We sell small radio-controlled aircraft and parts under our own brand, and have them made under contract.
We need a micro servo for the control surfaces of our lightest models, sold in kits and singly.

1. Volume is 500,000 a year.
2. It drops into our existing tray opening, 16.5 x 8.5 mm, which has a 3 mm slot for the lead at one end. Two 1.6 mm screws stand 19.5 mm apart on the centre line. The output axis lies 5.8 mm inboard of the screw at the slot end. The tray is 27 mm long.
3. It reaches no more than 11.5 mm below the tray's upper face, and no more than 13 mm above it with an arm and its screw fitted.
4. Mass is at most 2.5 g without lead, plug and loose arms.
5. Stall torque is 0.2 kgf cm (19.6 mN m) at 4.8 V. In steady work it holds 65 g on a 10 mm arm.
6. Speed is 60 degrees in 0.08 s at 4.8 V.
7. Travel is 180 degrees, commanded by pulses of 500 to 2,500 microseconds every 20 ms. It can't be turned more than 15 degrees past either end. Free play at the arm is at most 2 degrees.
8. It runs on 4.8 to 6 V from the receiver, and peaks at 2.3 W.
9. The lead is at least 120 mm long, with a JR plug for three 0.64 mm square pins at 2.54 mm. Customers unplug it by tugging the lead.
10. It survives a control surface jammed at 6 V, and a 25 N push straight down on the output.
11. Pack a one-armed, a two-armed and a four-armed output arm with a fixing screw. They take 0.7 mm pushrod wire, at two or more distances between 4 and 7 mm from the axis.
12. It is used in dry weather, among dust and cut grass.
13. Returned units must show whether they have been opened.

---

**What the tray and the scales leave**

The opening sets the body at 16.2 x 8.2 mm, and I keep the sides as narrow above the tray. With 0.6 mm walls the inside is 15.0 x 7.0 mm, so no gear can be much wider than 6.8 mm. The hardest lasting load is a stall at 6 V: 19.6 x 6 / 4.8 = 24.5 mN m at the output. The 25 N push is the second load case.

**A small motor and a long reduction**

I choose a bought coreless motor, 4 mm across and 8 mm long, of 0.55 g. It gives 0.165 mN m stalled and 35,000 rpm free at 5 V. A 6 mm motor of the same length and density would weigh 0.55 x (6/4)² = 1.24 g. That would take the servo from 2.1 to 2.8 g, over the limit.

At 4.8 V the motor gives 0.158 mN m. With 85 % efficiency a stage over four stages, a ratio of 241 gives 0.158 x 241 x 0.522 = 19.9 mN m. The speed asked for is 125 rpm at the output, or 30,200 rpm at the motor. Its free speed at 4.8 V is 33,600 rpm, so about a tenth of the stall torque is left for friction.

**Four stages on two axles**

Three stages would save a gear. But with a last stage of 31:9 in module 0.2, the other two would each need about 8.4:1. That means 75 teeth in 6.8 mm, a module near 0.09, where a 0.02 mm error in centres is over a fifth of the module. Four stages keep to modules 0.15 and 0.2: 9:44, 11:44, 12:43 and 9:31.

A separate axle for each gear is easy to lay out but too long. The output, pin and motor axes stand at x = -3.95, 0.2 and 4.2 mm. One more centre distance of 4.15 mm would put the motor's axis at 8.35 mm, outside the end face at 8.1 mm. So the compound gears alternate between a fixed 0.8 mm stainless pin and the shaft of the position sensor. Wheels stand 0.35 mm apart in height.

**Teeth that carry a stall**

In a 6 V stall the last mesh carries 24.5 / 3.1 = 7.9 N along the pitch line. One tooth, 2.4 mm wide and with a form factor near 0.4, sees 7.9 / (2.4 x 0.2 x 0.4) = 41 MPa at its root. Acetal yields near 65 MPa, so one cold stall doesn't make it yield, before any notch factor. Notch, heat and repeated stalls must still be worked out.

Steel gears would be stronger. But the five gears hold roughly 200 mm³, which is 1.6 g in steel against 0.3 g in acetal, and the servo would reach 3.4 g. Acetal also runs well on steel pins with a little grease. There is no clutch, so a hard knock can still strip teeth.

**The sensor's shaft as lower bearing**

The potentiometer stands directly under the output. Its 1.0 mm shaft carries the second gear, steadies the output gear from below and is keyed to it by a flat. Above, a 3.36 mm journal runs in a 3.4 mm bore, 1.45 mm long, in the top case.

The output gear's socket stands on the tip of this shaft. A 25 N push therefore goes down the shaft at 25 / 0.71 = 35 MPa beside its flat, into the potentiometer's floor and the case's cup, and doesn't clamp the second gear. The cup's floor is 0.6 mm thick and has the slot for the terminal block partly under the shaft. From there the push hangs on the glued joint between middle and top case, since the ears are on the top case. This path needs a test.

The potentiometer has 280 degrees of track. A lug on the output gear meets two ribs in the turret 10 degrees past each end of travel. Lug and rib overlap by 1.0 x 0.35 mm at a mean radius of 2.85 mm, so a 6 V stall presses them at 24.5 / 2.85 / 0.35 = 25 MPa.

**Three mouldings round the works**

Below the tray face stand 0.6 mm of floor, 0.1 mm of gap, 8 mm of motor, 0.6 mm of deck and a 0.9 mm recess above the deck: 10.2 mm in all. The case splits at the tray face and again 3.1 mm above the bottom. The middle case holds motor, sensor and pin; the top case carries the ears and the output bearing; the cover closes the wiring space.

All three are black PA6, which fills thin walls; beside the turret the wall is only 0.53 mm. At this volume injection moulding is the clear choice, and it asks for 0.5 degrees of draft. PA6 swells as it takes up moisture, so the tools must be cut for the conditioned size.

Screws at the output's end would need bosses where the gears turn. Instead four corner pegs press into the top case and the cover's lip presses into a rebate. Both joints are glued. The pegs take glue only on their outer faces, so each stands between the glue and the teeth. The servo can't be repaired, which suits its size. A 10 mm label across both seams is there to show whether it has been opened. It is of destructible vinyl, a brittle seal film that breaks up when lifted; PET film may peel off whole and could be stuck back.

**Gears from the tool**

The gears need micro-moulding: bores and journal within 0.01 mm, shaft centres within 0.02 mm. Gates on the first and output gears are sunk in dimples, so their stubs can't rub. The second and third gears are gated on a plug over the bore, which is then drilled out. The motor pinion is gated on its closed end.

**Board, lead and plug**

The 9.2 x 6.7 mm FR4 board lies flat beside the motor, between ribs of the middle case and the cover. It carries a controller, a motor bridge and a 3.3 V regulator. The potentiometer's own terminals solder straight into it.

A stall at 6 V puts 6² / 30 = 1.2 W into the motor. If the output stands still for a second under more than half drive, the controller is to cut the drive to a tenth.

The lead is a three-core ribbon, about 150 mm long. A notch 0.65 mm deep squeezes its 0.8 mm cores by a fifth. The rebate leaves only 0.3 mm of wall above to press on them, so glue does much of the holding.

**Arms**

The three PA6 horns share one serrated hub. Holes of 0.8 mm lie 5, 6.5 and 8 mm from the axis on the one- and two-armed horns, and 3.5, 5 and 6.5 mm on the cross. A 1.2 x 4 mm tapping screw holds the horn.

**Order of assembly**

The pinion goes on the motor, and the motor into the middle case from below. Potentiometer and pin go in from above. The board is soldered to the motor leads and ribbon and tested outside the case, then set over the potentiometer's terminals and soldered. First, second, third and output gears follow from above, the last at mid-travel. After greasing come the top case, the cover and the label.

**Check against the brief**

- Volume: case, gears and horns are moulded, but 500,000 a year isn't shown; cavities, cycle times and assembly times must be worked out.
- Tray: 16.2 x 8.3 mm with the label in 16.5 x 8.5 mm, ears 24.2 mm long on 27 mm, 1.8 mm holes at 19.5 mm, axis 5.8 mm inboard, ribbon 2.4 mm wide in the 3 mm slot; met.
- Height: 10.2 mm below the tray face (limit 11.5), 11.4 mm above it to the screw's head (limit 13); met.
- Mass: about 2.1 g by estimate, 2.8 g with plug and horns; to be weighed.
- Stall torque: 19.9 mN m calculated, a margin of under 2 % that rests on the 85 % and leaves out the bridge's voltage drop; that must be worked in, and the torque is to be tested.
- Steady load: 0.065 x 9.81 x 10 = 6.4 mN m, a third of stall, so the torque is there; the motor's heat in holding it has yet to be worked out.
- Speed: without friction 60 degrees takes 0.072 s, which leaves 0.008 s for friction, starting and stopping. Whether that is enough isn't shown: friction and the rotor's inertia must be worked out, and the time is to be tested.
- Travel and pulses: the range fits the sensor, but the firmware isn't written; to be tested.
- Stops: 10 degrees past each end, where 15 are allowed; met.
- Free play: about 1.7 degrees by estimate; to be tested.
- Supply: a reversal at 6 V draws about 0.38 A, or 2.3 W, with no margin; the firmware must limit the drive in a reversal; to be tested.
- Lead and plug: length (about 150 mm for 120) and JR fit met; the tug is to be tested.
- Jam at 6 V: depends on the firmware, which must also deal with a jam just under half drive, up to 0.6 W that the cut doesn't catch; to be tested.
- Push of 25 N: to be tested at the cup and at the glued pegs. The slim sensor shaft is also bent by link loads, to perhaps 220 MPa in a 6 V stall. Annealed 303 stainless yields near 240 MPa, so the shaft needs a cold-drawn grade, and its bending must be worked out for the 3.5 mm hole.
- Arms: each of the three horns has holes at 5 and 6.5 mm; met.
- Dust: close glued seams, no seal at the shaft; to be tested.
- Opening shows: the label spans both seams, and its brittle film is made to break up when lifted; whether it grips the PA6 well enough to break, yet stays whole as the servo slides into the tray with 0.2 mm to spare, is to be tested.

design.py (build123d, millimetres) builds the pieces and their assembly, and ends with product, the parts list, where each made piece names the folder of its shop programs. Its other words: bodies: what moves as one, the first standing still; joins: how the copies of a body hold; joints: a tree, each at 0 in the pose drawn; couples: gears, screws, belts and cables; cables: drawn only; order: each copy with the way it comes from, and how far; show: about six seconds of the product at work; beside: lies by the product; yearly: how many are made in a year; spec: the ratings, loads, sizes and flows of such a product; drives: what moves each axis; tools: tool points with their payload.

FILE: design.py
"""Micro servo: 2 g class, 180 degrees, coreless motor, four plastic spur stages, JR plug."""

import math

from build123d import *


LENGTH, WIDTH, HEIGHT = 16.2, 8.2, 16.8
LOW_SEAM, HIGH_SEAM, SHOULDER = 3.1, 10.2, 14.7
WALL = 0.6
DRAFT = 0.5
CORNER_R, EDGE_R = 0.3, 0.2
LEAD_IN, TIP_CHAMFER = 0.15, 0.1
SEAM_TIGHT, TIGHT, SNUG = 0.08, 0.04, 0.02  # interference of the two seams; of pockets and spline; of the seats on the thin shafts
SLIP = 0.05
SLOPE_RUN, SLOPE_DROP = 2.7, 1.8  # the shoulder over the motor
HEEL = 1.3  # the cover's chamfer under the lead
EAR_SPAN, EAR_T, EAR_HOLE, EAR_PITCH = 24.2, 0.9, 1.8, 19.5
EAR_PAD_SPAN, EAR_PAD_W, EAR_PAD_H = 22.6, 3, 0.1  # the screws' seats
TURRET_D, LOBE_D, WAIST_R = 8.4, 5.1, 0.4
PLINTH_H, PLINTH_PROUD = 0.7, 0.02
RING_D, RING_H = 5.0, 0.4
BOSS_D, BOSS_H, PIP_D, PIP_H = 2.2, 0.7, 0.7, 0.2
LABEL_D, LABEL_T, LABEL_Z = 10, 0.1, 7  # the inspection seal over both seams, unprinted

# The three shafts
HOLE_TO_OUTPUT = 5.8
OUTPUT_X = HOLE_TO_OUTPUT - EAR_PITCH / 2
CENTRES = 4.15
MOTOR_CENTRES = 4.0
PIN_X = OUTPUT_X + CENTRES
MOTOR_X = PIN_X + MOTOR_CENTRES

# Inside of the case
INNER_L, INNER_W = LENGTH - 2 * WALL, WIDTH - 2 * WALL
GEAR_ROOM_D = 7.15
DECK = HIGH_SEAM - 0.9
RIM_H, RIM_START = 0.5, 2.5  # round the motor's end of the deck, where the wheels leave room
PEG, PEG_HEIGHTS = 1.4, (2.0, 3.4)  # at the motor's end and at the output's
PEG_LAND, GLUE_GAP = 0.8, 0.06  # a peg is tight up to its land, and leaves a gap for the glue above that
LIP_T, LIP_H = 0.3, 0.6
RIB_T, RIB_OUT, RIB_XS = 0.6, 0.5, (-6.0, -0.9)
SLEEVE_H = 3.5
CUP_REACH = 2.5
CORE_PIN_D, CORE_PIN_AT = 1.1, 2.9
ROOF = HEIGHT - WALL

# Gears as (module, teeth, profile shift, addendum)
# Micro-moulded: bores and journal within 0.01, shaft centres within 0.02 once the nylon has taken up its moisture.
# Contact ratios 1.36, 1.43, 1.46 and 1.28 from the motor on, and over 1.05 with all play and tolerance taken up.
PRESSURE_ANGLE = 20
DEDENDUM, ROOT_ROUND, BACKLASH = 1.25, 0.3, 0.1  # in modules
MOTOR_PINION = (0.15, 9, 0.42, 0.95)
WHEEL = (0.15, 44, -0.25, 1)
FIRST_PINION = (0.15, 11, 0.42, 1)
SECOND_PINION = (0.15, 12, 0.37, 1)
THIRD_WHEEL = (0.15, 43, -0.2, 1)
LAST_PINION = (0.2, 9, 0.5, 0.9)
OUTPUT_WHEEL = (0.2, 31, 0.34, 1)
WHEEL_W, THIRD_W, OUTPUT_W = 0.8, 1.1, 2.4
WHEEL_GAP = 0.35  # from one wheel to the next above it
END_PLAY = 0.1  # over the output gear and the third gear; SLIP more for the two gears under them
BORE_PLAY, JOURNAL_PLAY = 0.02, 0.04  # across: gears on their axles and the bushes of motor and potentiometer; the output's bearing
THRUST_H = 0.2
FIRST_Z = DECK + THRUST_H
SECOND_Z = FIRST_Z + WHEEL_W + WHEEL_GAP
THIRD_Z = SECOND_Z + WHEEL_W + WHEEL_GAP
OUTPUT_Z = THIRD_Z + THIRD_W + WHEEL_GAP
FIRST_L = 2.1
SECOND_L = OUTPUT_Z - SECOND_Z - END_PLAY - SLIP
THIRD_L = OUTPUT_Z + OUTPUT_W + END_PLAY - THIRD_Z
HUB_WALL = 0.25
SECOND_PLUG, THIRD_PLUG, DRILL_PLAY = 0.35, 1.35, 0.05
GATES, GATE_R, GATE_D, STUB_H = 3, 1.8, 0.4, 0.15
DIMPLE_D, DIMPLE_H = 1.2, 0.25  # the gates' stubs stay sunk in these
PIN_SEAT_Z = THIRD_Z + THIRD_L + END_PLAY
PIN_D, PIN_L, PIN_Z, PIN_PLAY, PIN_BOSS_D = 0.8, 9, 7.7, 0.3, 2.0
MOTOR_PINION_W, MOTOR_PINION_CAP, MOTOR_PINION_BORE = 1.0, 0.9, 0.59
MOTOR_PINION_Z = FIRST_Z - END_PLAY

# Output shaft
SHAFT_D, SHAFT_TOP, SHAFT_END_R = 3.3, 19.8, 0.5
SERRATIONS, SERRATION_DEPTH = 20, 0.08
BEARING_D, BEARING_BOSS_D = 3.4, 4.4
BEARING_Z = OUTPUT_Z + OUTPUT_W + END_PLAY
JOURNAL_D = BEARING_D - JOURNAL_PLAY
SCREW_PILOT, SCREW_DEPTH = 1.0, 3.7
TRAVEL, OVERTRAVEL = 180, 10
LUG_ANGLE, LUG_INNER_R, LUG_R = 35, 2.35, 3.35  # stop lug, on four teeth that never mesh
STOP_ANGLE = 18  # stop ribs

# Motor
MOTOR_D, MOTOR_L, MOTOR_SHAFT_D = 4, 8, 0.6
MOTOR_CAP_D, MOTOR_CAP_L = 3.9, 0.8
MOTOR_NOSE_D, MOTOR_NOSE_H, MOTOR_HOLE_D = 1.8, 0.4, 2.1
MOTOR_Z = DECK - WALL
KNURL_D, KNURL_TEETH, KNURL_DEPTH, KNURL_L = 0.62, 10, 0.04, 0.7
MOTOR_WIRE_D, MOTOR_WIRE_BEND, MOTOR_LOOP_X = 0.3, 0.95, -3

# Potentiometer
POT_D, POT_H, POT_SHAFT_D, POT_AXLE_D = 6, 2.6, 1.3, 1.0
POT_GRIP_L, POT_FLAT, POT_KEY_L = 2.2, 0.15, 1.2  # the length inside the output gear, and the flat on its end
POT_LEG_X, POT_LEG_PITCH = -4.7, 1.7
POT_LEG_W, POT_LEG_T, POT_LEG_L, POT_LEG_POINT = 0.4, 0.2, 4, 0.5
POT_FOOT = (1.2, 4.4)  # the terminal block, which keys the body against turning
POT_SINK = 0.1  # under the deck, clear of the first gear
POT_Z = DECK - POT_SINK - POT_H

# Control board
BOARD_L, BOARD_W, BOARD_T, BOARD_R = 9.2, 6.7, 0.8, 0.5
BOARD_X, BOARD_Z = -2.7, LOW_SEAM
BOARD_HOLE = 0.6
LEAD_PAD_X, LEAD_PAD_PITCH = -6.25, 1.0
MOTOR_PAD_X, MOTOR_PAD_Y = 0.9, 2.3

# Lead and plug. JR servo plug: three sockets at 2.54 for 0.64 square pins
WIRE_D = 0.8
NOTCH_H, NOTCH_DRAFT = 0.65, 5  # pinches the lead by a fifth
LEAD_Z = LOW_SEAM - WIRE_D / 2
PLUG_L, PLUG_W, PLUG_T, PLUG_PITCH = 13.8, 7.8, 2.5, 2.54
GRIP_L, GRIP_W, GRIP_T = 5, 8.2, 2.7
PLUG_KEY, PLUG_CELL, PLUG_MOUTH, PLUG_NOSE = 0.5, 1.9, 1.0, 0.7
LATCH_ROOT, LATCH_L, LATCH_W, LATCH_GAP, WINDOW_L = 5.4, 2.6, 1.3, 0.3, 2.0
GRIP_CHAMFER, DIVIDER_SINK = 0.4, 0.4
CONTACT_W, CONTACT_T, CONTACT_BOX_L, CONTACT_L = 1.6, 0.2, 5.0, 11.5
CRIMP_L, CRIMP_PITCH = 1.3, 2
PLUG_PLACE = Pos(-24.3, -3.9, 4.45) * Rot(Z=193) * Rot(Y=1.5) * Rot(X=15)

# Horns and their screw, which come loose with the servo
HUB_D, HUB_H, SOCKET_DEPTH = 4.8, 3.8, 2.2
ARM_T, ARM_ROOT_W, ARM_TIP_W = 1.0, 3.2, 2.4
LONG_ARM, SHORT_ARM = 8, 6.5  # to the outer hole
LINK_HOLE, LINK_PITCH = 0.8, 1.5
HEAD_RECESS_D, HEAD_RECESS_H, SCREW_CLEARANCE_D = 3.0, 0.8, 1.3
SCREW_D, SCREW_L, HEAD_D, HEAD_H = 1.2, 4, 2.3, 1
CROSS_L, CROSS_W, CROSS_DEPTH = 1.3, 0.3, 0.6

ON_FLOOR = (Align.CENTER, Align.CENTER, Align.MIN)
HANGING = (Align.CENTER, Align.CENTER, Align.MAX)
FROM_BELOW = Rot(X=180)
UP, DOWN = (0, 0, 1), (0, 0, -1)


def level(z):
    return Plane.XY.offset(z)


def polar(radius, angle):
    return radius * math.cos(math.radians(angle)), radius * math.sin(math.radians(angle))


def shoulder_plane(inset=0):
    """The slope over the motor, looking into the case."""
    return Plane((LENGTH / 2 - SLOPE_RUN, 0, SHOULDER), z_dir=(-SLOPE_DROP, 0, -SLOPE_RUN)).offset(inset)


def heel_plane(inset=0):
    """The chamfer under the lead, looking into the case."""
    return Plane((HEEL - LENGTH / 2, 0, 0), z_dir=(1, 0, 1)).offset(inset)


def sector(inner, outer, start, angle):
    """A piece of a ring about the origin."""
    with BuildSketch(mode=Mode.PRIVATE) as sketch:
        with BuildLine():
            arcs = [CenterArc((0, 0), radius, start, angle) for radius in (inner, outer)]
            Line(arcs[0] @ 0, arcs[1] @ 0)
            Line(arcs[0] @ 1, arcs[1] @ 1)
        make_face()
    return sketch.sketch


def bore(diameter, depth, lead_in=LEAD_IN):
    """A flat-bottomed hole that runs down from the origin, with a chamfer at its mouth."""
    with BuildPart(mode=Mode.PRIVATE) as tool:
        with BuildSketch(Plane.XZ):
            Polygon((0, 0), (0, -depth), (diameter / 2, -depth), (diameter / 2, -lead_in), (diameter / 2 + lead_in, 0), align=None)
        revolve(axis=Axis.Z)
    return tool.part


def dimples():
    """The hollows in a gear's underside, each round the stub of a gate."""
    with BuildPart(mode=Mode.PRIVATE) as tool:
        with PolarLocations(GATE_R, GATES):
            Cone(DIMPLE_D / 2, DIMPLE_D / 2 - TIP_CHAMFER, DIMPLE_H, align=ON_FLOOR)
            with Locations((0, 0, DIMPLE_H)):
                Cylinder(GATE_D / 2, STUB_H, align=HANGING, mode=Mode.SUBTRACT)
    return tool.part


def teeth(gear):
    """A spur gear's outline with a tooth on +x: involute flanks and fully rounded roots."""
    module, count, shift, addendum = gear
    pressure = math.radians(PRESSURE_ANGLE)
    pitch_r = module * count / 2
    base_r = pitch_r * math.cos(pressure)
    tip_r = pitch_r + module * (shift + addendum)
    root_r = pitch_r + module * (shift - DEDENDUM)
    form_r = max(root_r + module * ROOT_ROUND, base_r)
    thickness = module * (math.pi / 2 + 2 * shift * math.tan(pressure) - BACKLASH / 2)

    def half_angle(radius):
        roll = math.acos(base_r / radius)
        return math.degrees(thickness / (2 * pitch_r) + math.tan(pressure) - pressure - math.tan(roll) + roll)

    radii = [form_r + (tip_r - form_r) * part for part in (0, 0.15, 0.35, 0.65, 1)]
    step = 360 / count
    with BuildSketch(mode=Mode.PRIVATE) as sketch:
        with BuildLine():
            for k in range(count):
                rising = [polar(r, k * step - half_angle(r)) for r in radii]
                falling = [polar(r, k * step + half_angle(r)) for r in reversed(radii)]
                for flank in (rising, falling):
                    ThreePointArc(flank[:3])
                    ThreePointArc(flank[2:])
                ThreePointArc(rising[-1], polar(tip_r, k * step), falling[0])
                ThreePointArc(falling[-1], polar(root_r, (k + 0.5) * step), polar(form_r, (k + 1) * step - half_angle(form_r)))
        make_face()
    return sketch.sketch


def serration(diameter, count=SERRATIONS, depth=SERRATION_DEPTH):
    """The fine rounded teeth of the output shaft, the horns' sockets and the motor's knurl."""
    middle, step = (diameter - depth) / 2, 180 / count
    with BuildSketch(mode=Mode.PRIVATE) as sketch:
        with BuildLine():
            for k in range(2 * count):
                crest = diameter / 2 - depth * (k % 2)
                ThreePointArc(polar(middle, (k - 0.5) * step), polar(crest, k * step), polar(middle, (k + 0.5) * step))
        make_face()
    return sketch.sketch


def plinth_plan(margin):
    """The outline that spans turret and lobe with straight sides."""
    tangent = math.degrees(math.acos((TURRET_D - LOBE_D) / 2 / CENTRES))
    with BuildSketch(mode=Mode.PRIVATE) as sketch:
        with BuildLine():
            big = CenterArc((OUTPUT_X, 0), TURRET_D / 2 + margin, tangent, 360 - 2 * tangent)
            small = CenterArc((PIN_X, 0), LOBE_D / 2 + margin, -tangent, 2 * tangent)
            Line(big @ 1, small @ 0)
            Line(small @ 1, big @ 0)
        make_face()
    return sketch.sketch


def turret_and_lobe():
    """The two round housings on the shoulder, and the plinth that fills their waist and blends into the shoulder."""
    with BuildPart() as plinth:
        extrude(level(SHOULDER) * plinth_plan(PLINTH_PROUD), PLINTH_H, dir=UP)
        fillet(plinth.edges().group_by(Axis.Z)[-1], WAIST_R)
        extrude(level(SHOULDER) * plinth_plan(2 * PLINTH_PROUD + EDGE_R), WALL / 2, dir=DOWN)
        fillet(plinth.faces().filter_by(Plane.XY).group_by(Axis.Z)[1][0].inner_wires()[0].edges(), EDGE_R)
    with BuildPart() as turret:
        with BuildSketch(level(SHOULDER)) as plan:
            with Locations((OUTPUT_X, 0)):
                Circle(TURRET_D / 2)
            with Locations((PIN_X, 0)):
                Circle(LOBE_D / 2)
            fillet([corner for corner in plan.vertices() if abs(corner.Y) > LOBE_D / 4], WAIST_R)
        extrude(amount=HEIGHT - SHOULDER, taper=DRAFT)
        fillet(turret.edges().group_by(Axis.Z)[-1], EDGE_R)
        add(plinth.part)
        with BuildSketch(level(HIGH_SEAM)):  # the case's faces run on up and flatten the turret
            Rectangle(LENGTH, WIDTH)
        extrude(amount=HEIGHT, taper=DRAFT, mode=Mode.INTERSECT)
    return turret.part


def gear_room():
    # The hollow of the top case, less its bearing boss, pin seat and stop ribs
    with BuildPart() as room:
        with BuildSketch(level(HIGH_SEAM)):
            Rectangle(INNER_L, INNER_W)
        extrude(amount=SHOULDER - WALL - HIGH_SEAM, taper=DRAFT)
        split(bisect_by=shoulder_plane(WALL))
        fillet([e for e in room.edges() if e.center().Z > HIGH_SEAM + RIM_H], LEAD_IN)
        for x, diameter, top in ((OUTPUT_X, GEAR_ROOM_D, ROOF), (PIN_X, GEAR_ROOM_D, SHOULDER - WALL), (PIN_X, LOBE_D - 2 * WALL, ROOF)):
            with BuildSketch(level(HIGH_SEAM)):
                with Locations((x, 0)):
                    Circle(diameter / 2)
            extrude(amount=top - HIGH_SEAM, taper=DRAFT)
        for x, diameter, bottom in ((OUTPUT_X, BEARING_BOSS_D, BEARING_Z), (PIN_X, PIN_BOSS_D, PIN_SEAT_Z)):
            with Locations((x, 0, bottom)):
                Cylinder(diameter / 2, HEIGHT - bottom, align=ON_FLOOR, mode=Mode.SUBTRACT)
        stop = 180 - TRAVEL / 2 - OVERTRAVEL - LUG_ANGLE / 2
        for start in (stop - STOP_ANGLE, -stop):
            rib = Pos(OUTPUT_X, 0, BEARING_Z) * sector(BEARING_D / 2, TURRET_D / 2, start, STOP_ANGLE)
            extrude(rib, HEIGHT - BEARING_Z, dir=UP, mode=Mode.SUBTRACT)
    return room.part


def ears():
    with BuildPart() as plate:
        with BuildSketch(level(HIGH_SEAM)):
            SlotOverall(EAR_SPAN, WIDTH)
        extrude(amount=EAR_T, taper=DRAFT)
        fillet(plate.edges().group_by(Axis.Z)[-1], EDGE_R)
    return plate.part


def make_top_case():
    with BuildPart() as case:
        with BuildSketch(level(HIGH_SEAM)):
            Rectangle(LENGTH, WIDTH)
        extrude(amount=SHOULDER - HIGH_SEAM, taper=DRAFT)
        split(bisect_by=shoulder_plane())
        fillet([e for e in case.edges() if e.center().Z > HIGH_SEAM + EAR_T], EDGE_R)
        add(turret_and_lobe())
        add(ears())
        fillet([e for e in case.edges().filter_by(Axis.Y) if math.isclose(e.center().Z, HIGH_SEAM + EAR_T)], EDGE_R)
        # Mounting face: two holes of 1.8, 19.5 apart, each in a raised seat
        with BuildSketch(level(HIGH_SEAM + EAR_T)):
            RectangleRounded(EAR_PAD_SPAN, EAR_PAD_W, EDGE_R)
        extrude(amount=EAR_PAD_H)
        with BuildSketch(level(HIGH_SEAM)):
            with GridLocations(EAR_PITCH, 0, 2, 1):
                Circle(EAR_HOLE / 2)
        extrude(amount=EAR_T + EAR_PAD_H, taper=-DRAFT, mode=Mode.SUBTRACT)
        # Bearing ring, and the boss over the pin with the pip of its gate
        for x, diameter, height, radius in ((OUTPUT_X, RING_D, RING_H, EDGE_R), (PIN_X, BOSS_D, BOSS_H, 2.5 * EDGE_R), (PIN_X, PIP_D, BOSS_H + PIP_H, 0)):
            with Locations((x, 0, HEIGHT)):
                Cylinder(diameter / 2, height, align=ON_FLOOR)
            if radius:
                fillet(case.edges().group_by(Axis.Z)[-1], radius)
        turret_top = next(f for f in case.faces().filter_by(Plane.XY) if math.isclose(f.center().Z, HEIGHT))
        fillet([e for root in turret_top.inner_wires() for e in root.edges()], LEAD_IN)
        add(gear_room(), mode=Mode.SUBTRACT)
        with Locations(Pos(OUTPUT_X, 0, BEARING_Z) * FROM_BELOW):
            add(bore(BEARING_D, HEIGHT + RING_H - BEARING_Z, TIP_CHAMFER), mode=Mode.SUBTRACT)
        with Locations(Pos(PIN_X, 0, PIN_SEAT_Z) * FROM_BELOW):  # the pin's upper seat
            add(bore(PIN_D - SNUG, PIN_Z + PIN_L + PIN_PLAY - PIN_SEAT_Z), mode=Mode.SUBTRACT)
    return case.part


def motor_room():
    # The hollow of the middle case, round the sensor's cup, the motor's sleeve and the ribs
    cup_z, sleeve_z = POT_Z - WALL, MOTOR_Z - SLEEVE_H
    with BuildPart() as room:
        with BuildSketch(level(LOW_SEAM)):
            Rectangle(INNER_L, INNER_W)
        extrude(amount=MOTOR_Z - LOW_SEAM, taper=DRAFT)
        chamfer(room.edges().group_by(Axis.Z)[-1], CORNER_R)
        with BuildSketch(level(cup_z)):
            with Locations((OUTPUT_X, 0)):
                Circle(POT_D / 2 + WALL)
            with Locations((OUTPUT_X + CUP_REACH, 0)):
                Rectangle(LENGTH / 2, WIDTH, align=(Align.MAX, Align.CENTER))
            with Locations((PIN_X, 0)):
                Circle(PIN_BOSS_D / 2)
            with Locations((PIN_X, 0)):
                Rectangle(MOTOR_CENTRES - MOTOR_D / 2, WALL, align=(Align.MIN, Align.CENTER))
        extrude(amount=DECK - cup_z, mode=Mode.SUBTRACT)
        with BuildSketch(level(sleeve_z)):
            with Locations((MOTOR_X, 0)):
                Circle(MOTOR_D / 2 + WALL)
        extrude(amount=DECK - sleeve_z, taper=-DRAFT, mode=Mode.SUBTRACT)
        with Locations(Pos(MOTOR_X, 0, sleeve_z) * FROM_BELOW):
            add(bore(MOTOR_D - TIGHT, SLEEVE_H, 2 * LEAD_IN))
        with Locations(*[(OUTPUT_X - CORE_PIN_AT, side * CORE_PIN_AT, cup_z) for side in (-1, 1)]):
            Cylinder(CORE_PIN_D / 2, MOTOR_Z - cup_z, align=ON_FLOOR)
        with BuildSketch(level(BOARD_Z + BOARD_T)):  # ribs that the board lies against
            with Locations(*[(x, side * INNER_W / 2) for x in RIB_XS for side in (-1, 1)]):
                Rectangle(RIB_T, 2 * RIB_OUT)
        extrude(amount=DECK - BOARD_Z, taper=-DRAFT, mode=Mode.SUBTRACT)
        with BuildSketch(level(LOW_SEAM)):  # rebate for the cover's lip, deeper than it by the gap that holds the glue
            RectangleRounded(INNER_L + 2 * LIP_T, INNER_W + 2 * LIP_T, EDGE_R)
        extrude(amount=LIP_H + END_PLAY)
    return room.part


def pegs_and_rim():
    # Four corner pegs press into the top case. Only their outer faces take glue, so that each peg stands between its glue and the teeth
    with BuildPart() as pegs:
        with BuildSketch(level(HIGH_SEAM)):
            RectangleRounded(INNER_L + SEAM_TIGHT, INNER_W + SEAM_TIGHT, EDGE_R)
        extrude(amount=PEG_LAND, taper=DRAFT)
        chamfer(pegs.edges().group_by(Axis.Z)[-1], GLUE_GAP)
        for end, height in zip((1, -1), PEG_HEIGHTS):
            with BuildSketch(level(HIGH_SEAM)):
                with Locations((end * (INNER_L / 2 - GLUE_GAP - PEG), 0)):
                    RectangleRounded(2 * PEG, INNER_W - 2 * GLUE_GAP, EDGE_R)
            extrude(amount=height, taper=DRAFT)
            chamfer(pegs.edges().group_by(Axis.Z)[-1], LEAD_IN)
        with BuildSketch(level(HIGH_SEAM + RIM_H)):
            Rectangle(LENGTH, INNER_W - 2 * PEG)
            Rectangle(INNER_L - 2 * PEG, WIDTH)
            with GridLocations(2 * abs(OUTPUT_X), 0, 2, 1):
                Circle(GEAR_ROOM_D / 2 + LEAD_IN)
        extrude(amount=HEIGHT, mode=Mode.SUBTRACT)
        with BuildSketch(level(HIGH_SEAM)):
            with Locations((RIM_START, 0)):
                Rectangle(LENGTH, INNER_W - 2 * PEG, align=(Align.MAX, Align.CENTER))
                Rectangle(RIM_START + INNER_L / 2 - PEG, WIDTH, align=(Align.MAX, Align.CENTER))
            with Locations((OUTPUT_X, 0)):
                Circle(GEAR_ROOM_D / 2 + LEAD_IN)
        extrude(amount=HEIGHT, mode=Mode.SUBTRACT)
    return pegs.part


def make_middle_case():
    with BuildPart() as case:
        with BuildSketch(level(LOW_SEAM)):
            RectangleRounded(LENGTH, WIDTH, CORNER_R)
        extrude(amount=HIGH_SEAM - LOW_SEAM, taper=DRAFT)
        add(pegs_and_rim())
        # The gear deck, sunk under the seam
        with BuildSketch(level(DECK)):
            with Locations((OUTPUT_X, 0)):
                Circle(POT_D / 2 + EDGE_R)
                Rectangle(INNER_L / 2 - WALL - OUTPUT_X, INNER_W - 2 * WALL, align=(Align.MIN, Align.CENTER))
            with Locations((PIN_X, 0)):
                Circle(GEAR_ROOM_D / 2)
        extrude(amount=HEIGHT - DECK, mode=Mode.SUBTRACT)
        with Locations((PIN_X, 0, DECK)):
            Cylinder(PIN_BOSS_D / 2, THRUST_H, align=ON_FLOOR)
        add(motor_room(), mode=Mode.SUBTRACT)
        # Seats of sensor, pin and motor
        with Locations((OUTPUT_X, 0, DECK)):
            add(bore(POT_D - TIGHT, POT_H + POT_SINK), mode=Mode.SUBTRACT)
        with Locations((POT_LEG_X, 0, POT_Z)):
            Box(*POT_FOOT, WALL, align=HANGING, mode=Mode.SUBTRACT)
        with Locations((PIN_X, 0, FIRST_Z)):
            add(bore(PIN_D - SNUG, FIRST_Z - PIN_Z), mode=Mode.SUBTRACT)
        with Locations((MOTOR_X, 0, DECK)):
            Hole(MOTOR_HOLE_D / 2, WALL)
    return case.part


def cover_room():
    # The hollow of the bottom cover, round the ribs under the board; its floor backs the motor
    with BuildPart() as room:
        with BuildSketch(level(LOW_SEAM + LIP_H)):
            Rectangle(INNER_L, INNER_W)
        extrude(amount=WALL - LOW_SEAM - LIP_H, taper=DRAFT)
        split(bisect_by=heel_plane(WALL))
        fillet([e for e in room.edges() if e.center().Z < LOW_SEAM], LEAD_IN)
        with BuildSketch(level(BOARD_Z)):
            with Locations(*[(x, side * INNER_W / 2) for x in RIB_XS for side in (-1, 1)]):
                Rectangle(RIB_T, 2 * RIB_OUT)
        extrude(amount=-BOARD_Z, taper=-DRAFT, mode=Mode.SUBTRACT)
    return room.part


def lead_notch():
    """The notch that grips the lead, running a little past both faces of the end wall."""
    with BuildPart(mode=Mode.PRIVATE) as notch:
        with BuildSketch(level(LOW_SEAM - NOTCH_H)):
            with Locations((-LENGTH / 2, 0)):
                Rectangle(2 * (WALL + EDGE_R), 3 * WIRE_D + TIP_CHAMFER)
        extrude(amount=NOTCH_H + LIP_H, taper=-NOTCH_DRAFT)
    return notch.part


def make_bottom_cover():
    with BuildPart() as cover:
        with BuildSketch(level(LOW_SEAM)):
            Rectangle(LENGTH, WIDTH)
        extrude(amount=-LOW_SEAM, taper=DRAFT)
        split(bisect_by=heel_plane())
        fillet([e for e in cover.edges() if e.center().Z < LOW_SEAM - WALL], CORNER_R)
        with BuildSketch(level(LOW_SEAM)):  # lip
            RectangleRounded(INNER_L + 2 * LIP_T + SEAM_TIGHT, INNER_W + 2 * LIP_T + SEAM_TIGHT, EDGE_R)
        extrude(amount=LIP_H)
        chamfer(cover.edges().group_by(Axis.Z)[-1], TIP_CHAMFER)
        add(cover_room(), mode=Mode.SUBTRACT)
        add(lead_notch(), mode=Mode.SUBTRACT)
    return cover.part


def compound_gear(wheel, width, pinion, pinion_top, axle_d, hub, plug=0):
    # A wheel and a pinion on a hub (bottom, top), whose plain ends are the thrust faces; a plug closes the bore's top
    bottom, top = hub
    with BuildPart() as gear:
        extrude(teeth(wheel), width, dir=UP)
        extrude(teeth(pinion), pinion_top, dir=UP)
        with Locations((0, 0, bottom)):
            Cylinder(axle_d / 2 + HUB_WALL, top - bottom, align=ON_FLOOR)
        with Locations(Pos(Z=bottom) * FROM_BELOW):
            add(bore(axle_d + BORE_PLAY, top - plug - bottom, SLIP), mode=Mode.SUBTRACT)
    return gear.part


def degated(blank, top, axle_d, plug):
    # The plug, which carries the central gate, is drilled out a little wider than the moulded running bore
    with BuildPart() as gear:
        add(blank)
        with Locations((0, 0, top)):
            Hole((axle_d + DRILL_PLAY) / 2, plug)
    return gear.part


def make_reduction_gear():
    # The first gear, on the pin
    with BuildPart() as gear:
        add(compound_gear(WHEEL, WHEEL_W, FIRST_PINION, SECOND_Z + WHEEL_W + SLIP - FIRST_Z, PIN_D, (0, FIRST_L)))
        add(dimples(), mode=Mode.SUBTRACT)
    return gear.part


def second_gear_blank():
    return compound_gear(WHEEL, WHEEL_W, SECOND_PINION, THIRD_Z + THIRD_W + SLIP - SECOND_Z, POT_AXLE_D, (0, SECOND_L), SECOND_PLUG)


def make_second_gear():
    # It spins loose on the round part of the potentiometer's shaft
    return degated(second_gear_blank(), SECOND_L, POT_AXLE_D, SECOND_PLUG)


def third_gear_blank():
    return compound_gear(THIRD_WHEEL, THIRD_W, LAST_PINION, THIRD_L, PIN_D, (FIRST_Z + FIRST_L + SLIP - THIRD_Z, THIRD_L), THIRD_PLUG)


def make_third_gear():
    # Its plug is thick so that the tall pinion fills in acetal
    return degated(third_gear_blank(), THIRD_L, PIN_D, THIRD_PLUG)


def make_motor_pinion():
    # 0.01 tight on the shaft, whose light knurl bites into the bore; the closed top sets the depth
    with BuildPart() as pinion:
        extrude(teeth(MOTOR_PINION), MOTOR_PINION_W + MOTOR_PINION_CAP, dir=UP)
        with Locations(FROM_BELOW):
            add(bore(MOTOR_PINION_BORE, MOTOR_PINION_W, SLIP), mode=Mode.SUBTRACT)
    return pinion.part


def make_output_gear():
    lug, journal, top = (z - OUTPUT_Z for z in (ROOF - END_PLAY, HEIGHT + RING_H, SHAFT_TOP))
    with BuildPart() as gear:
        Cylinder(JOURNAL_D / 2, top, align=ON_FLOOR)
        fillet(gear.edges().group_by(Axis.Z)[-1], SHAFT_END_R)
        extrude(serration(SHAFT_D), top, dir=UP, mode=Mode.INTERSECT)
        Cylinder(JOURNAL_D / 2, journal, align=ON_FLOOR)
        # Teeth, stop lug and the gates' dimples
        extrude(teeth(OUTPUT_WHEEL), OUTPUT_W, dir=UP)
        extrude(sector(LUG_INNER_R, LUG_R, 180 - LUG_ANGLE / 2, LUG_ANGLE), lug, dir=UP)
        add(dimples(), mode=Mode.SUBTRACT)
        # The socket is round where the sensor's shaft is bent most, and keyed above that.
        # Its floor stands on the shaft's tip, so pushing on a horn takes no end play from the second gear
        with Locations(FROM_BELOW):
            add(bore(POT_AXLE_D - SNUG, POT_GRIP_L - POT_KEY_L + SLIP, TIP_CHAMFER), mode=Mode.SUBTRACT)
        with BuildSketch():
            Circle((POT_AXLE_D - SNUG) / 2)
            with Locations(((POT_AXLE_D - SNUG) / 2 - POT_FLAT, 0)):
                Rectangle(POT_AXLE_D, POT_AXLE_D, align=(Align.MIN, Align.CENTER), mode=Mode.SUBTRACT)
        extrude(amount=POT_GRIP_L, mode=Mode.SUBTRACT)
        with Locations((0, 0, top)):  # pilot hole for the horn's 1.2 tapping screw
            add(bore(SCREW_PILOT, SCREW_DEPTH), mode=Mode.SUBTRACT)
    return gear.part


def make_gear_pin():
    with BuildPart() as pin:
        Cylinder(PIN_D / 2, PIN_L, align=ON_FLOOR)
        chamfer(pin.edges().filter_by(GeomType.CIRCLE), TIP_CHAMFER)
    return pin.part


def make_motor_can():
    with BuildPart() as can:
        Cylinder(MOTOR_D / 2, MOTOR_L - MOTOR_CAP_L, align=HANGING)
        fillet(can.edges().group_by(Axis.Z)[-1], CORNER_R)
        Cylinder(MOTOR_NOSE_D / 2, MOTOR_NOSE_H, align=ON_FLOOR)
        Hole((MOTOR_SHAFT_D + BORE_PLAY) / 2)
    return can.part


def make_motor_cap():
    with BuildPart() as cap:
        Cylinder(MOTOR_CAP_D / 2, MOTOR_CAP_L, align=ON_FLOOR)
        chamfer(cap.edges().group_by(Axis.Z)[0], LEAD_IN)
    return cap.part


def make_motor_shaft():
    top = MOTOR_PINION_Z + MOTOR_PINION_W - MOTOR_Z
    with BuildPart() as shaft:
        with Locations((0, 0, top)):
            Cylinder(MOTOR_SHAFT_D / 2, top + MOTOR_L - MOTOR_CAP_L - SLIP, align=HANGING)
        chamfer(shaft.edges().group_by(Axis.Z)[-1], SLIP)
        extrude(Pos(Z=top - LEAD_IN) * serration(KNURL_D, KNURL_TEETH, KNURL_DEPTH), KNURL_L, dir=DOWN)
    return shaft.part


def make_pot_body():
    with BuildPart() as body:
        Cylinder(POT_D / 2, POT_H, align=ON_FLOOR)
        chamfer(body.edges().filter_by(GeomType.CIRCLE), LEAD_IN)
        with Locations((POT_LEG_X - OUTPUT_X, 0, 0)):
            Box(*(size - END_PLAY for size in POT_FOOT), WALL, align=HANGING)
            with GridLocations(0, POT_LEG_PITCH, 1, 3):  # the terminals are moulded in here
                Box(POT_LEG_T, POT_LEG_W, WALL, align=HANGING, mode=Mode.SUBTRACT)
        with Locations((0, 0, WALL)):
            Cylinder((POT_SHAFT_D + BORE_PLAY) / 2, POT_H, align=ON_FLOOR, mode=Mode.SUBTRACT)
    return body.part


def make_pot_shaft():
    # A push on the output goes down this shaft to the body's floor, which lies on the case's cup
    foot, shoulder, tip = WALL + BORE_PLAY, SECOND_Z - POT_Z, OUTPUT_Z + POT_GRIP_L - POT_Z
    with BuildPart() as shaft:
        with Locations((0, 0, foot)):
            Cylinder(POT_AXLE_D / 2, tip - foot, align=ON_FLOOR)
            Cylinder(POT_SHAFT_D / 2, shoulder - foot, align=ON_FLOOR)  # its shoulder carries the second gear
        with Locations((POT_AXLE_D / 2 - POT_FLAT, 0, tip)):
            Box(POT_AXLE_D, POT_AXLE_D, POT_KEY_L, align=(Align.MIN, Align.CENTER, Align.MAX), mode=Mode.SUBTRACT)
        chamfer(shaft.edges().group_by(Axis.Z)[-1], SLIP)
    return shaft.part


def make_pot_leg():
    # One of the potentiometer's own stamped terminals, pointed to find its hole in the board
    with BuildPart() as leg:
        Box(POT_LEG_T, POT_LEG_W, POT_LEG_L - POT_LEG_POINT, align=HANGING)
        with BuildSketch(level(POT_LEG_POINT - POT_LEG_L)):
            Rectangle(POT_LEG_T, POT_LEG_W)
        with BuildSketch(level(-POT_LEG_L)):
            Rectangle(POT_LEG_T, TIP_CHAMFER)
        loft()
    return leg.part


def make_board():
    with BuildPart() as board:
        with BuildSketch():
            RectangleRounded(BOARD_L, BOARD_W, BOARD_R)
            with Locations((POT_LEG_X - BOARD_X, 0)):
                with GridLocations(0, POT_LEG_PITCH, 1, 3):
                    Circle(BOARD_HOLE / 2, mode=Mode.SUBTRACT)
            with Locations((MOTOR_PAD_X - BOARD_X, 0)):
                with GridLocations(0, 2 * MOTOR_PAD_Y, 1, 2):
                    Circle(BOARD_HOLE / 2, mode=Mode.SUBTRACT)
        extrude(amount=BOARD_T)
    return board.part


def make_plug_housing():
    """Along +x from the wires' end; the latches lie on the -y face."""
    along = (Align.MIN, Align.CENTER, Align.CENTER)
    sockets = [(0, 0, k * PLUG_PITCH) for k in (-1, 0, 1)]
    with BuildPart() as plug:
        Box(PLUG_L, PLUG_T, PLUG_W, align=along)
        chamfer(plug.edges().filter_by(Axis.X).group_by(Axis.Y)[-1], PLUG_KEY)
        Box(GRIP_L, GRIP_T, GRIP_W, align=along)
        chamfer(plug.edges().filter_by(Axis.X).filter_by(lambda e: e.center().Y > PLUG_T / 2), GRIP_CHAMFER)
        with Locations(*sockets):
            Box(PLUG_L - PLUG_NOSE, PLUG_CELL - EDGE_R, PLUG_CELL, align=along, mode=Mode.SUBTRACT)
            Box(PLUG_L, PLUG_MOUTH, PLUG_MOUTH, align=along, mode=Mode.SUBTRACT)
        with BuildSketch(Plane.YZ.offset(PLUG_L)):
            with GridLocations(0, PLUG_PITCH, 1, 3):
                Rectangle(PLUG_MOUTH + 2 * EDGE_R, PLUG_MOUTH + 2 * EDGE_R)
        extrude(amount=-2 * EDGE_R, taper=30, mode=Mode.SUBTRACT)
        with BuildSketch(Plane.XZ.offset(GRIP_T / 2)):
            with Locations((LATCH_ROOT, 0)):
                with GridLocations(0, PLUG_PITCH, 1, 3):
                    Rectangle(LATCH_L + WINDOW_L, LATCH_W + 2 * LATCH_GAP, align=(Align.MIN, Align.CENTER))
                    Rectangle(LATCH_L, LATCH_W, align=(Align.MIN, Align.CENTER), mode=Mode.SUBTRACT)
        extrude(amount=-GRIP_T / 2, mode=Mode.SUBTRACT)
        # The two walls between the sockets stand back at the latches and at the wires' end
        with Locations(*[(LATCH_ROOT, -PLUG_T / 2, side * PLUG_PITCH / 2) for side in (-1, 1)]):
            Box(LATCH_L + WINDOW_L, 2 * DIVIDER_SINK, PLUG_PITCH - LATCH_W - LATCH_GAP, align=along, mode=Mode.SUBTRACT)
        Box(DIVIDER_SINK, PLUG_CELL - EDGE_R, 2 * PLUG_PITCH, align=along, mode=Mode.SUBTRACT)
        with Locations(*[(LATCH_ROOT + LATCH_L, -PLUG_T / 2, z) for _, _, z in sockets]):  # barbs, behind the contacts' boxes
            Box(2 * LATCH_GAP, PLUG_T / 3, LATCH_W, align=(Align.MAX, Align.MIN, Align.CENTER))
    return plug.part


def make_plug_contact():
    """A box socket, and behind it the crimps for core and insulation."""
    front = PLUG_L - PLUG_NOSE
    with BuildPart() as contact:
        with BuildSketch(Plane.YZ.offset(front)):
            RectangleRounded(CONTACT_W, CONTACT_W, CORNER_R)
            Rectangle(CONTACT_W - 2 * CONTACT_T, CONTACT_W - 2 * CONTACT_T, mode=Mode.SUBTRACT)
        extrude(amount=-CONTACT_BOX_L)
        with Locations((front, CONTACT_W / 2, 0)):
            Box(CONTACT_L, 2 * CONTACT_T, WIRE_D, align=(Align.MAX, Align.MAX, Align.CENTER))
        for start in (0, CRIMP_PITCH):
            with BuildSketch(Plane.YZ.offset(front - CONTACT_L + start)):
                Circle(WIRE_D / 2 + CONTACT_T)
                Circle(WIRE_D / 2, mode=Mode.SUBTRACT)
            extrude(amount=CRIMP_L)
    return contact.part


def make_label():
    with BuildPart() as label:
        Cylinder(LABEL_D / 2, LABEL_T, align=ON_FLOOR)
    return label.part


def horn(arms):
    """A horn lying on its outer face; arms are (angle, reach to the outer hole)."""
    with BuildPart() as piece:
        with BuildSketch():
            for angle, reach in arms:
                with Locations(Rot(Z=angle)):
                    Polygon((0, -ARM_ROOT_W / 2), (reach, -ARM_TIP_W / 2), (reach, ARM_TIP_W / 2), (0, ARM_ROOT_W / 2), align=None)
                with Locations(polar(reach, angle)):
                    Circle(ARM_TIP_W / 2)
            with Locations(*[polar(reach - k * LINK_PITCH, angle) for angle, reach in arms for k in range(3)]):
                Circle(LINK_HOLE / 2, mode=Mode.SUBTRACT)
        extrude(amount=ARM_T)
        with BuildSketch():
            Circle(HUB_D / 2)
        extrude(amount=HUB_H, taper=DRAFT)
        extrude(Pos(Z=HUB_H) * serration(SHAFT_D - TIGHT), SOCKET_DEPTH, dir=DOWN, mode=Mode.SUBTRACT)
        with Locations((0, 0, HUB_H)):
            CounterSinkHole(SCREW_CLEARANCE_D / 2, SHAFT_D / 2 + LEAD_IN, HUB_H, 90)
        Cylinder(HEAD_RECESS_D / 2, HEAD_RECESS_H, align=ON_FLOOR, mode=Mode.SUBTRACT)
    return piece.part


def make_single_horn():
    return horn([(0, LONG_ARM)])


def make_double_horn():
    return horn([(0, LONG_ARM), (180, LONG_ARM)])


def make_cross_horn():
    return horn([(angle, SHORT_ARM) for angle in range(0, 360, 90)])


def make_horn_screw():
    with BuildPart() as screw:
        Cylinder(HEAD_D / 2, HEAD_H, align=ON_FLOOR)
        fillet(screw.edges().group_by(Axis.Z)[-1], 0.4 * HEAD_H)
        Cylinder(SCREW_D / 2, SCREW_L, align=HANGING)
        chamfer(screw.edges().group_by(Axis.Z)[0], 0.4 * SCREW_D)
        with Locations((0, 0, HEAD_H)):
            with PolarLocations(0, 2, angular_range=180):
                Box(CROSS_L, CROSS_W, CROSS_DEPTH, align=HANGING, mode=Mode.SUBTRACT)
    return screw.part


def in_mesh(gear, angle, mate, toward):
    """The angle of a mate that lies in the direction toward, and meshes with a gear standing at angle."""
    return toward + 180 - (180 - gear[1] * (toward - angle)) / mate[1]


THIRD_ANGLE = in_mesh(OUTPUT_WHEEL, 0, LAST_PINION, 0)
SECOND_ANGLE = in_mesh(THIRD_WHEEL, THIRD_ANGLE, SECOND_PINION, 180)
FIRST_ANGLE = in_mesh(WHEEL, SECOND_ANGLE, FIRST_PINION, 0)
MOTOR_ANGLE = in_mesh(WHEEL, FIRST_ANGLE, MOTOR_PINION, 0)

# The wound ribbon: the middle of the red core, and the step from it to the orange one
RIBBON = [
    ((-12.0, 0.8, 2.7), (0.0, -0.6, -0.6)), ((-14.7, 1.3, 2.1), (0.2, 0.2, -0.8)), ((-18.4, 1.5, 1.4), (0.0, 0.8, -0.2)),
    ((-20.3, 2.2, 2.5), (0.4, 0.7, 0.0)), ((-21.1, 3.2, 5.0), (0.5, 0.6, -0.1)), ((-20.6, 3.7, 8.2), (0.3, 0.8, -0.2)),
    ((-19.2, 4.0, 10.7), (-0.1, 0.8, 0.0)), ((-17.0, 4.3, 11.7), (-0.1, 0.8, 0.1)), ((-14.8, 4.3, 11.2), (0.1, 0.8, 0.1)),
    ((-13.1, 3.8, 9.6), (0.3, 0.8, -0.2)), ((-12.2, 2.6, 7.6), (0.3, 0.7, -0.4)), ((-12.2, 0.8, 5.3), (0.3, 0.6, -0.5)),
    ((-13.6, -1.1, 2.9), (0.1, 0.6, -0.6)), ((-16.6, -2.4, 1.2), (-0.1, 0.6, -0.6)), ((-20.4, -2.6, 1.0), (0.1, 0.8, -0.3)),
    ((-23.4, -1.5, 2.7), (0.4, 0.8, -0.1)), ((-24.7, -0.4, 6.7), (0.5, 0.7, 0.0)), ((-23.9, -0.4, 10.9), (0.1, 0.8, -0.1)),
    ((-20.4, -0.1, 14.1), (-0.2, 0.8, 0.1)), ((-16.8, 0.4, 14.2), (0.0, 0.8, 0.2)), ((-14.2, 0.4, 12.3), (0.1, 0.8, 0.0)),
    ((-12.7, -0.6, 9.9), (0.2, 0.7, -0.4)), ((-11.6, -2.7, 8.0), (0.1, 0.5, -0.7)), ((-12.2, -4.6, 6.4), (-0.1, 0.6, -0.6)),
    ((-14.6, -5.5, 4.6), (0.0, 0.8, -0.2)), ((-18.9, -3.6, 3.6), (0.5, 0.7, 0.1)), ((-21.4, -2.0, 6.1), (0.7, 0.5, 0.1)),
    ((-20.5, -3.0, 11.4), (0.5, 0.7, -0.1)), ((-17.2, -4.1, 15.4), (0.1, 0.8, -0.1)), ((-13.3, -5.5, 15.7), (0.3, 0.8, -0.1)),
    ((-10.0, -7.5, 13.9), (0.5, 0.7, 0.1)), ((-8.0, -8.5, 10.9), (0.7, 0.5, 0.2)), ((-7.4, -7.4, 7.1), (0.5, 0.6, 0.3)),
    ((-9.0, -4.9, 4.8), (0.4, 0.6, 0.5)), ((-11.4, -3.2, 5.0), (0.4, 0.4, 0.6)), ((-13.9, -2.9, 6.1), (0.3, 0.3, 0.7)),
    ((-16.4, -3.6, 7.0), (0.0, 0.1, 0.9)), ((-19.7, -4.0, 6.7), (-0.4, 0.2, 1.4)),
]


def ribbon_core(side, finish):
    """One core from its pad under the board, through the notch and the coil, to its crimp. side: -1 brown, 0 red, 1 orange."""
    points = [Vector(LEAD_PAD_X, -side * LEAD_PAD_PITCH, LEAD_Z), Vector(-LENGTH / 2 - CORNER_R, -side * WIRE_D, LEAD_Z)]
    points += [Vector(middle) + Vector(across) * side for middle, across in RIBBON]
    points += [(PLUG_PLACE * Pos(x, 0, side * PLUG_PITCH)).position for x in (0, PLUG_L - PLUG_NOSE - CONTACT_L + CRIMP_L)]
    runs = [(b - a).normalized() for a, b in zip(points, points[1:])]
    ways = [Vector(-1, 0, 0)] * 2 + [(a + b).normalized() for a, b in zip(runs[1:-2], runs[2:-1])] + [runs[-1]] * 2
    return {"d": WIRE_D, "finish": finish, "through": [["case", list(p), list(w)] for p, w in zip(points, ways)]}


def motor_lead(side, finish):
    """From the motor's end cap, in a loop on the cover's floor, up into its hole in the board. Drawn out, it lets the board be soldered outside the case."""
    bend, z = MOTOR_WIRE_BEND, MOTOR_Z - MOTOR_L + MOTOR_CAP_L / 2
    inner, outer = side * (MOTOR_PAD_Y - 2 * bend), side * MOTOR_PAD_Y
    out, back = (-1, 0, 0), (1, 0, 0)
    way = [((MOTOR_X - math.sqrt(MOTOR_CAP_D**2 / 4 - inner**2), inner, z), out), ((MOTOR_LOOP_X, inner, z), out),
           ((MOTOR_LOOP_X - bend, (inner + outer) / 2, z), (0, side, 0)), ((MOTOR_LOOP_X, outer, z), back),
           ((MOTOR_PAD_X - bend, outer, z), back), ((MOTOR_PAD_X, outer, z + bend), UP), ((MOTOR_PAD_X, outer, BOARD_Z + BOARD_T / 2), UP)]
    return {"d": MOTOR_WIRE_D, "finish": finish, "through": [["case", list(p), list(w)] for p, w in way]}


if __name__ == "__main__":
    pot_leg, contact = make_pot_leg(), make_plug_contact()
    assembly = Compound(children=[
        Location() * make_middle_case(),  # Middle case-1
        Location() * make_top_case(),  # Top case-1
        Location() * make_bottom_cover(),  # Bottom cover-1
        Pos(OUTPUT_X, 0, OUTPUT_Z) * make_output_gear(),  # Output gear-1
        Pos(PIN_X, 0, THIRD_Z) * Rot(Z=THIRD_ANGLE) * make_third_gear(),  # Third gear-1
        Pos(PIN_X, 0, FIRST_Z) * Rot(Z=FIRST_ANGLE) * make_reduction_gear(),  # Reduction gear-1
        Pos(OUTPUT_X, 0, SECOND_Z) * Rot(Z=SECOND_ANGLE) * make_second_gear(),  # Second gear-1
        Pos(MOTOR_X, 0, MOTOR_PINION_Z) * Rot(Z=MOTOR_ANGLE) * make_motor_pinion(),  # Motor pinion-1
        Pos(PIN_X, 0, PIN_Z) * make_gear_pin(),  # Gear pin-1
        Pos(MOTOR_X, 0, MOTOR_Z) * make_motor_can(),  # Motor can-1
        Pos(MOTOR_X, 0, MOTOR_Z - MOTOR_L) * make_motor_cap(),  # Motor end cap-1
        Pos(MOTOR_X, 0, MOTOR_Z) * make_motor_shaft(),  # Motor shaft-1
        Pos(OUTPUT_X, 0, POT_Z) * make_pot_body(),  # Potentiometer body-1
        Pos(OUTPUT_X, 0, POT_Z) * make_pot_shaft(),  # Potentiometer shaft-1
        *[Pos(POT_LEG_X, k * POT_LEG_PITCH, POT_Z) * pot_leg for k in (-1, 0, 1)],  # Potentiometer leg
        Pos(BOARD_X, 0, BOARD_Z) * make_board(),  # Control board-1
        PLUG_PLACE * make_plug_housing(),  # Plug housing-1
        *[PLUG_PLACE * Pos(Z=k * PLUG_PITCH) * contact for k in (-1, 0, 1)],  # Plug contact
        Pos(0, WIDTH / 2, LABEL_Z) * Rot(X=-90) * make_label(),  # Label-1
        Pos(-2, 12.6, 0) * Rot(Z=320) * make_single_horn(),  # Single horn-1
        Pos(-17, 17, 0) * Rot(Z=113) * make_double_horn(),  # Double horn-1
        Pos(-7.8, 11.9, 0) * Rot(Z=51) * make_cross_horn(),  # Cross horn-1
        Pos(-6.3, 6, HEAD_D / 2) * Rot(Y=81) * make_horn_screw(),  # Horn screw-1
    ])

MOTOR = "coreless DC motor 4 x 8, knurled shaft 0.6, 5 V, 30 ohm, 35000 rpm free, 0.17 A and 0.165 mNm stalled"
POT = "servo potentiometer 6 mm, 5k linear, 280 degrees, steel D shaft 1.0, three board terminals"
PLUG = "JR servo plug for supply and signal, 3 crimp sockets at 2.54, 6 V 3 A"
POT_LEGS = [f"Potentiometer leg-{k}" for k in (1, 2, 3)]
CONTACTS = [f"Plug contact-{k}" for k in (1, 2, 3)]
ACCESSORIES = ["Single horn-1", "Double horn-1", "Cross horn-1", "Horn screw-1"]

product = {
    "name": "Micro servo",
    "yearly": 500000,
    "pieces": {
        "Top case": {"folder": "top_case", "material": "PA6", "finish": "black plastic"},
        "Middle case": {"folder": "middle_case", "material": "PA6", "finish": "black plastic"},
        "Bottom cover": {"folder": "bottom_cover", "material": "PA6", "finish": "black plastic"},
        "Output gear": {"folder": "output_gear", "material": "acetal (POM)", "finish": "white plastic"},
        "Third gear": {"folder": "third_gear", "material": "acetal (POM)", "finish": "white plastic"},
        "Second gear": {"folder": "second_gear", "material": "acetal (POM)", "finish": "white plastic"},
        "Reduction gear": {"folder": "reduction_gear", "material": "acetal (POM)", "finish": "white plastic"},
        "Motor pinion": {"folder": "motor_pinion", "material": "acetal (POM)", "finish": "white plastic"},
        "Gear pin": {"folder": "gear_pin", "material": "stainless steel 304", "finish": "stainless steel"},
        "Control board": {"folder": "control_board", "material": "FR4", "finish": "green plastic"},
        "Label": {"folder": "label", "material": "destructible vinyl (PVC)", "finish": "white plastic"},
        "Single horn": {"folder": "single_horn", "material": "PA6", "finish": "white plastic"},
        "Double horn": {"folder": "double_horn", "material": "PA6", "finish": "white plastic"},
        "Cross horn": {"folder": "cross_horn", "material": "PA6", "finish": "white plastic"},
        "Horn screw": {"bought": "TAPPING 1.2x4"},
        "Motor can": {"bought": MOTOR, "material": "steel", "finish": "nickel", "grams": 0.51},
        "Motor end cap": {"bought": MOTOR, "material": "PA6", "finish": "blue plastic", "grams": 0.02},
        "Motor shaft": {"bought": MOTOR, "material": "stainless steel", "finish": "steel", "grams": 0.02},
        "Potentiometer body": {"bought": POT, "material": "PBT-GF30", "finish": "green plastic", "grams": 0.2},
        "Potentiometer shaft": {"bought": POT, "material": "stainless steel 303", "finish": "steel", "grams": 0.07},
        "Potentiometer leg": {"bought": POT, "material": "brass", "finish": "tin", "grams": 0.003},
        "Plug housing": {"bought": PLUG, "material": "PA6", "finish": "#2a2b2d plastic", "grams": 0.18},
        "Plug contact": {"bought": PLUG, "material": "phosphor bronze", "finish": "gold", "grams": 0.07},
    },
    "bodies": {
        "case": ["Middle case-1"],
        "output": ["Output gear-1", "Potentiometer shaft-1"],
        "third gear": ["Third gear-1"],
        "second gear": ["Second gear-1"],
        "first gear": ["Reduction gear-1"],
        "rotor": ["Motor shaft-1", "Motor pinion-1"],
    },
    # The gear pin is shut in between its two blind seats; the output gear, keyed by the potentiometer's flat, under the top case.
    # Seams and pockets are located by their press and held by their glue, a cyanoacrylate for nylon.
    "joins": [
        *[[part, "Middle case-1", how] for part in ("Top case-1", "Bottom cover-1", "Motor can-1", "Potentiometer body-1") for how in ("press", "glue")],
        ["Motor pinion-1", "Motor shaft-1", "press"],  # over the knurl
        *[[leg, "Control board-1", "solder"] for leg in POT_LEGS],
        *[["Label-1", part, "glue"] for part in ("Top case-1", "Middle case-1", "Bottom cover-1")],
    ],
    "joints": [
        # The controller's range; the lug meets its ribs 10 degrees beyond each end
        {"name": "output", "type": "hinge", "on": "case", "moves": "output", "at": [OUTPUT_X, 0, HEIGHT], "axis": UP, "range": [-TRAVEL / 2, TRAVEL / 2]},
        {"name": "third gear", "type": "hinge", "on": "case", "moves": "third gear", "at": [PIN_X, 0, THIRD_Z], "axis": UP},
        {"name": "second gear", "type": "hinge", "on": "case", "moves": "second gear", "at": [OUTPUT_X, 0, SECOND_Z], "axis": UP},
        {"name": "first gear", "type": "hinge", "on": "case", "moves": "first gear", "at": [PIN_X, 0, FIRST_Z], "axis": UP},
        {"name": "rotor", "type": "hinge", "on": "case", "moves": "rotor", "at": [MOTOR_X, 0, MOTOR_Z], "axis": UP},
    ],
    # 31/9 x 43/12 x 44/11 x 44/9 = 241 to 1
    "couples": [
        {"follows": "third gear", "drive": "output", "ratio": -OUTPUT_WHEEL[1] / LAST_PINION[1], "between": ["Third gear-1", "Output gear-1"]},
        {"follows": "second gear", "drive": "third gear", "ratio": -THIRD_WHEEL[1] / SECOND_PINION[1], "between": ["Second gear-1", "Third gear-1"]},
        {"follows": "first gear", "drive": "second gear", "ratio": -WHEEL[1] / FIRST_PINION[1], "between": ["Reduction gear-1", "Second gear-1"]},
        {"follows": "rotor", "drive": "first gear", "ratio": -WHEEL[1] / MOTOR_PINION[1], "between": ["Motor pinion-1", "Reduction gear-1"]},
    ],
    # At 4.8 V and 85% a stage: 0.2 kgf cm stalled, a third of it in steady work; 60 degrees in 0.08 s (motor 30,200 rpm)
    "drives": [{"joint": "output", "by": ["Motor can-1", "Motor shaft-1"], "rated": 0.0065, "peak": 0.0196, "speed": 750, "brake": False}],
    "tools": [{"on": "Output gear-1", "at": [OUTPUT_X, 0, SHAFT_TOP], "payload_kg": 0.065}],
    # Supply: 4.8 to 6 V from the receiver, on the red and brown cores to J1; 0.2 A stalled, 0.38 A as the motor reverses.
    # The servo has no fuse or stop circuit: the host limits and cuts the supply.
    # If the output stands still for a second under more than half drive, U1 cuts the drive to a tenth (0.12 W at 6 V) until it moves or the command reverses.
    # 3.3 V, 5 mA from regulator U3: controller U1, the logic of bridge U2, and the potentiometer.
    # Motor: bridge U2 (1.8 A), by the red and blue leads from J2. Potentiometer: its legs stand in the board, the wiper on U1's ADC.
    # Command pulse: orange core to J1, through R1 to U1. There is no brake.
    "cables": [
        ribbon_core(-1, "#4e2826 plastic"),
        ribbon_core(0, "#d0141e plastic"),
        ribbon_core(1, "#f09a1c plastic"),
        motor_lead(1, "red plastic"),
        motor_lead(-1, "blue plastic"),
    ],
    "order": [
        {"put": ["Middle case-1"]},
        {"group": "motor", "steps": [
            {"put": ["Motor can-1", "Motor end cap-1", "Motor shaft-1"]},
            {"put": ["Motor pinion-1"], "from": UP, "travel": 4},
        ]},
        {"put": ["@motor"], "from": DOWN, "travel": 14},
        {"put": ["Potentiometer body-1", "Potentiometer shaft-1", *POT_LEGS], "from": UP, "travel": 12},
        {"put": ["Gear pin-1"], "from": UP, "travel": 10},
        # Motor leads and ribbon are soldered to the board and tested outside the case; in it, only the three terminals are soldered
        {"put": ["Plug housing-1", *CONTACTS], "from": [-1, 0, 0], "travel": 10},
        {"put": ["Control board-1"], "from": DOWN, "travel": 6},
        {"put": ["Reduction gear-1"], "from": UP, "travel": 9},
        {"put": ["Second gear-1"], "from": UP, "travel": 9},
        {"put": ["Third gear-1"], "from": UP, "travel": 9},
        {"put": ["Output gear-1"], "from": UP, "travel": 9},  # at mid-travel; then the teeth are greased
        {"put": ["Top case-1"], "from": UP, "travel": 13},  # with a dot of glue outside each peg
        {"put": ["Bottom cover-1"], "from": DOWN, "travel": 6},
        {"put": ["Label-1"], "from": [0, 1, 0], "travel": 5},
        {"put": ACCESSORIES, "from": UP, "travel": 25},
    ],
    "show": [
        {"move": {"output": TRAVEL / 2}, "seconds": 1.2},
        {"move": {"output": -TRAVEL / 2}, "seconds": 2},
        {"move": {"output": TRAVEL / 4}, "seconds": 1},
        {"move": {"output": -TRAVEL / 4}, "seconds": 1},
        {"move": {"output": 0}, "seconds": 0.8},
    ],
    "beside": ACCESSORIES,
    "spec": {"grams": 2.8, "volts": 6, "watts": 2.3, "loads": [
        {"joint": "output", "newton_metres": 0.0245},
        {"on": "Output gear-1", "newtons": 25, "way": DOWN, "at": [OUTPUT_X, 0, SHAFT_TOP]},
    ]},
}
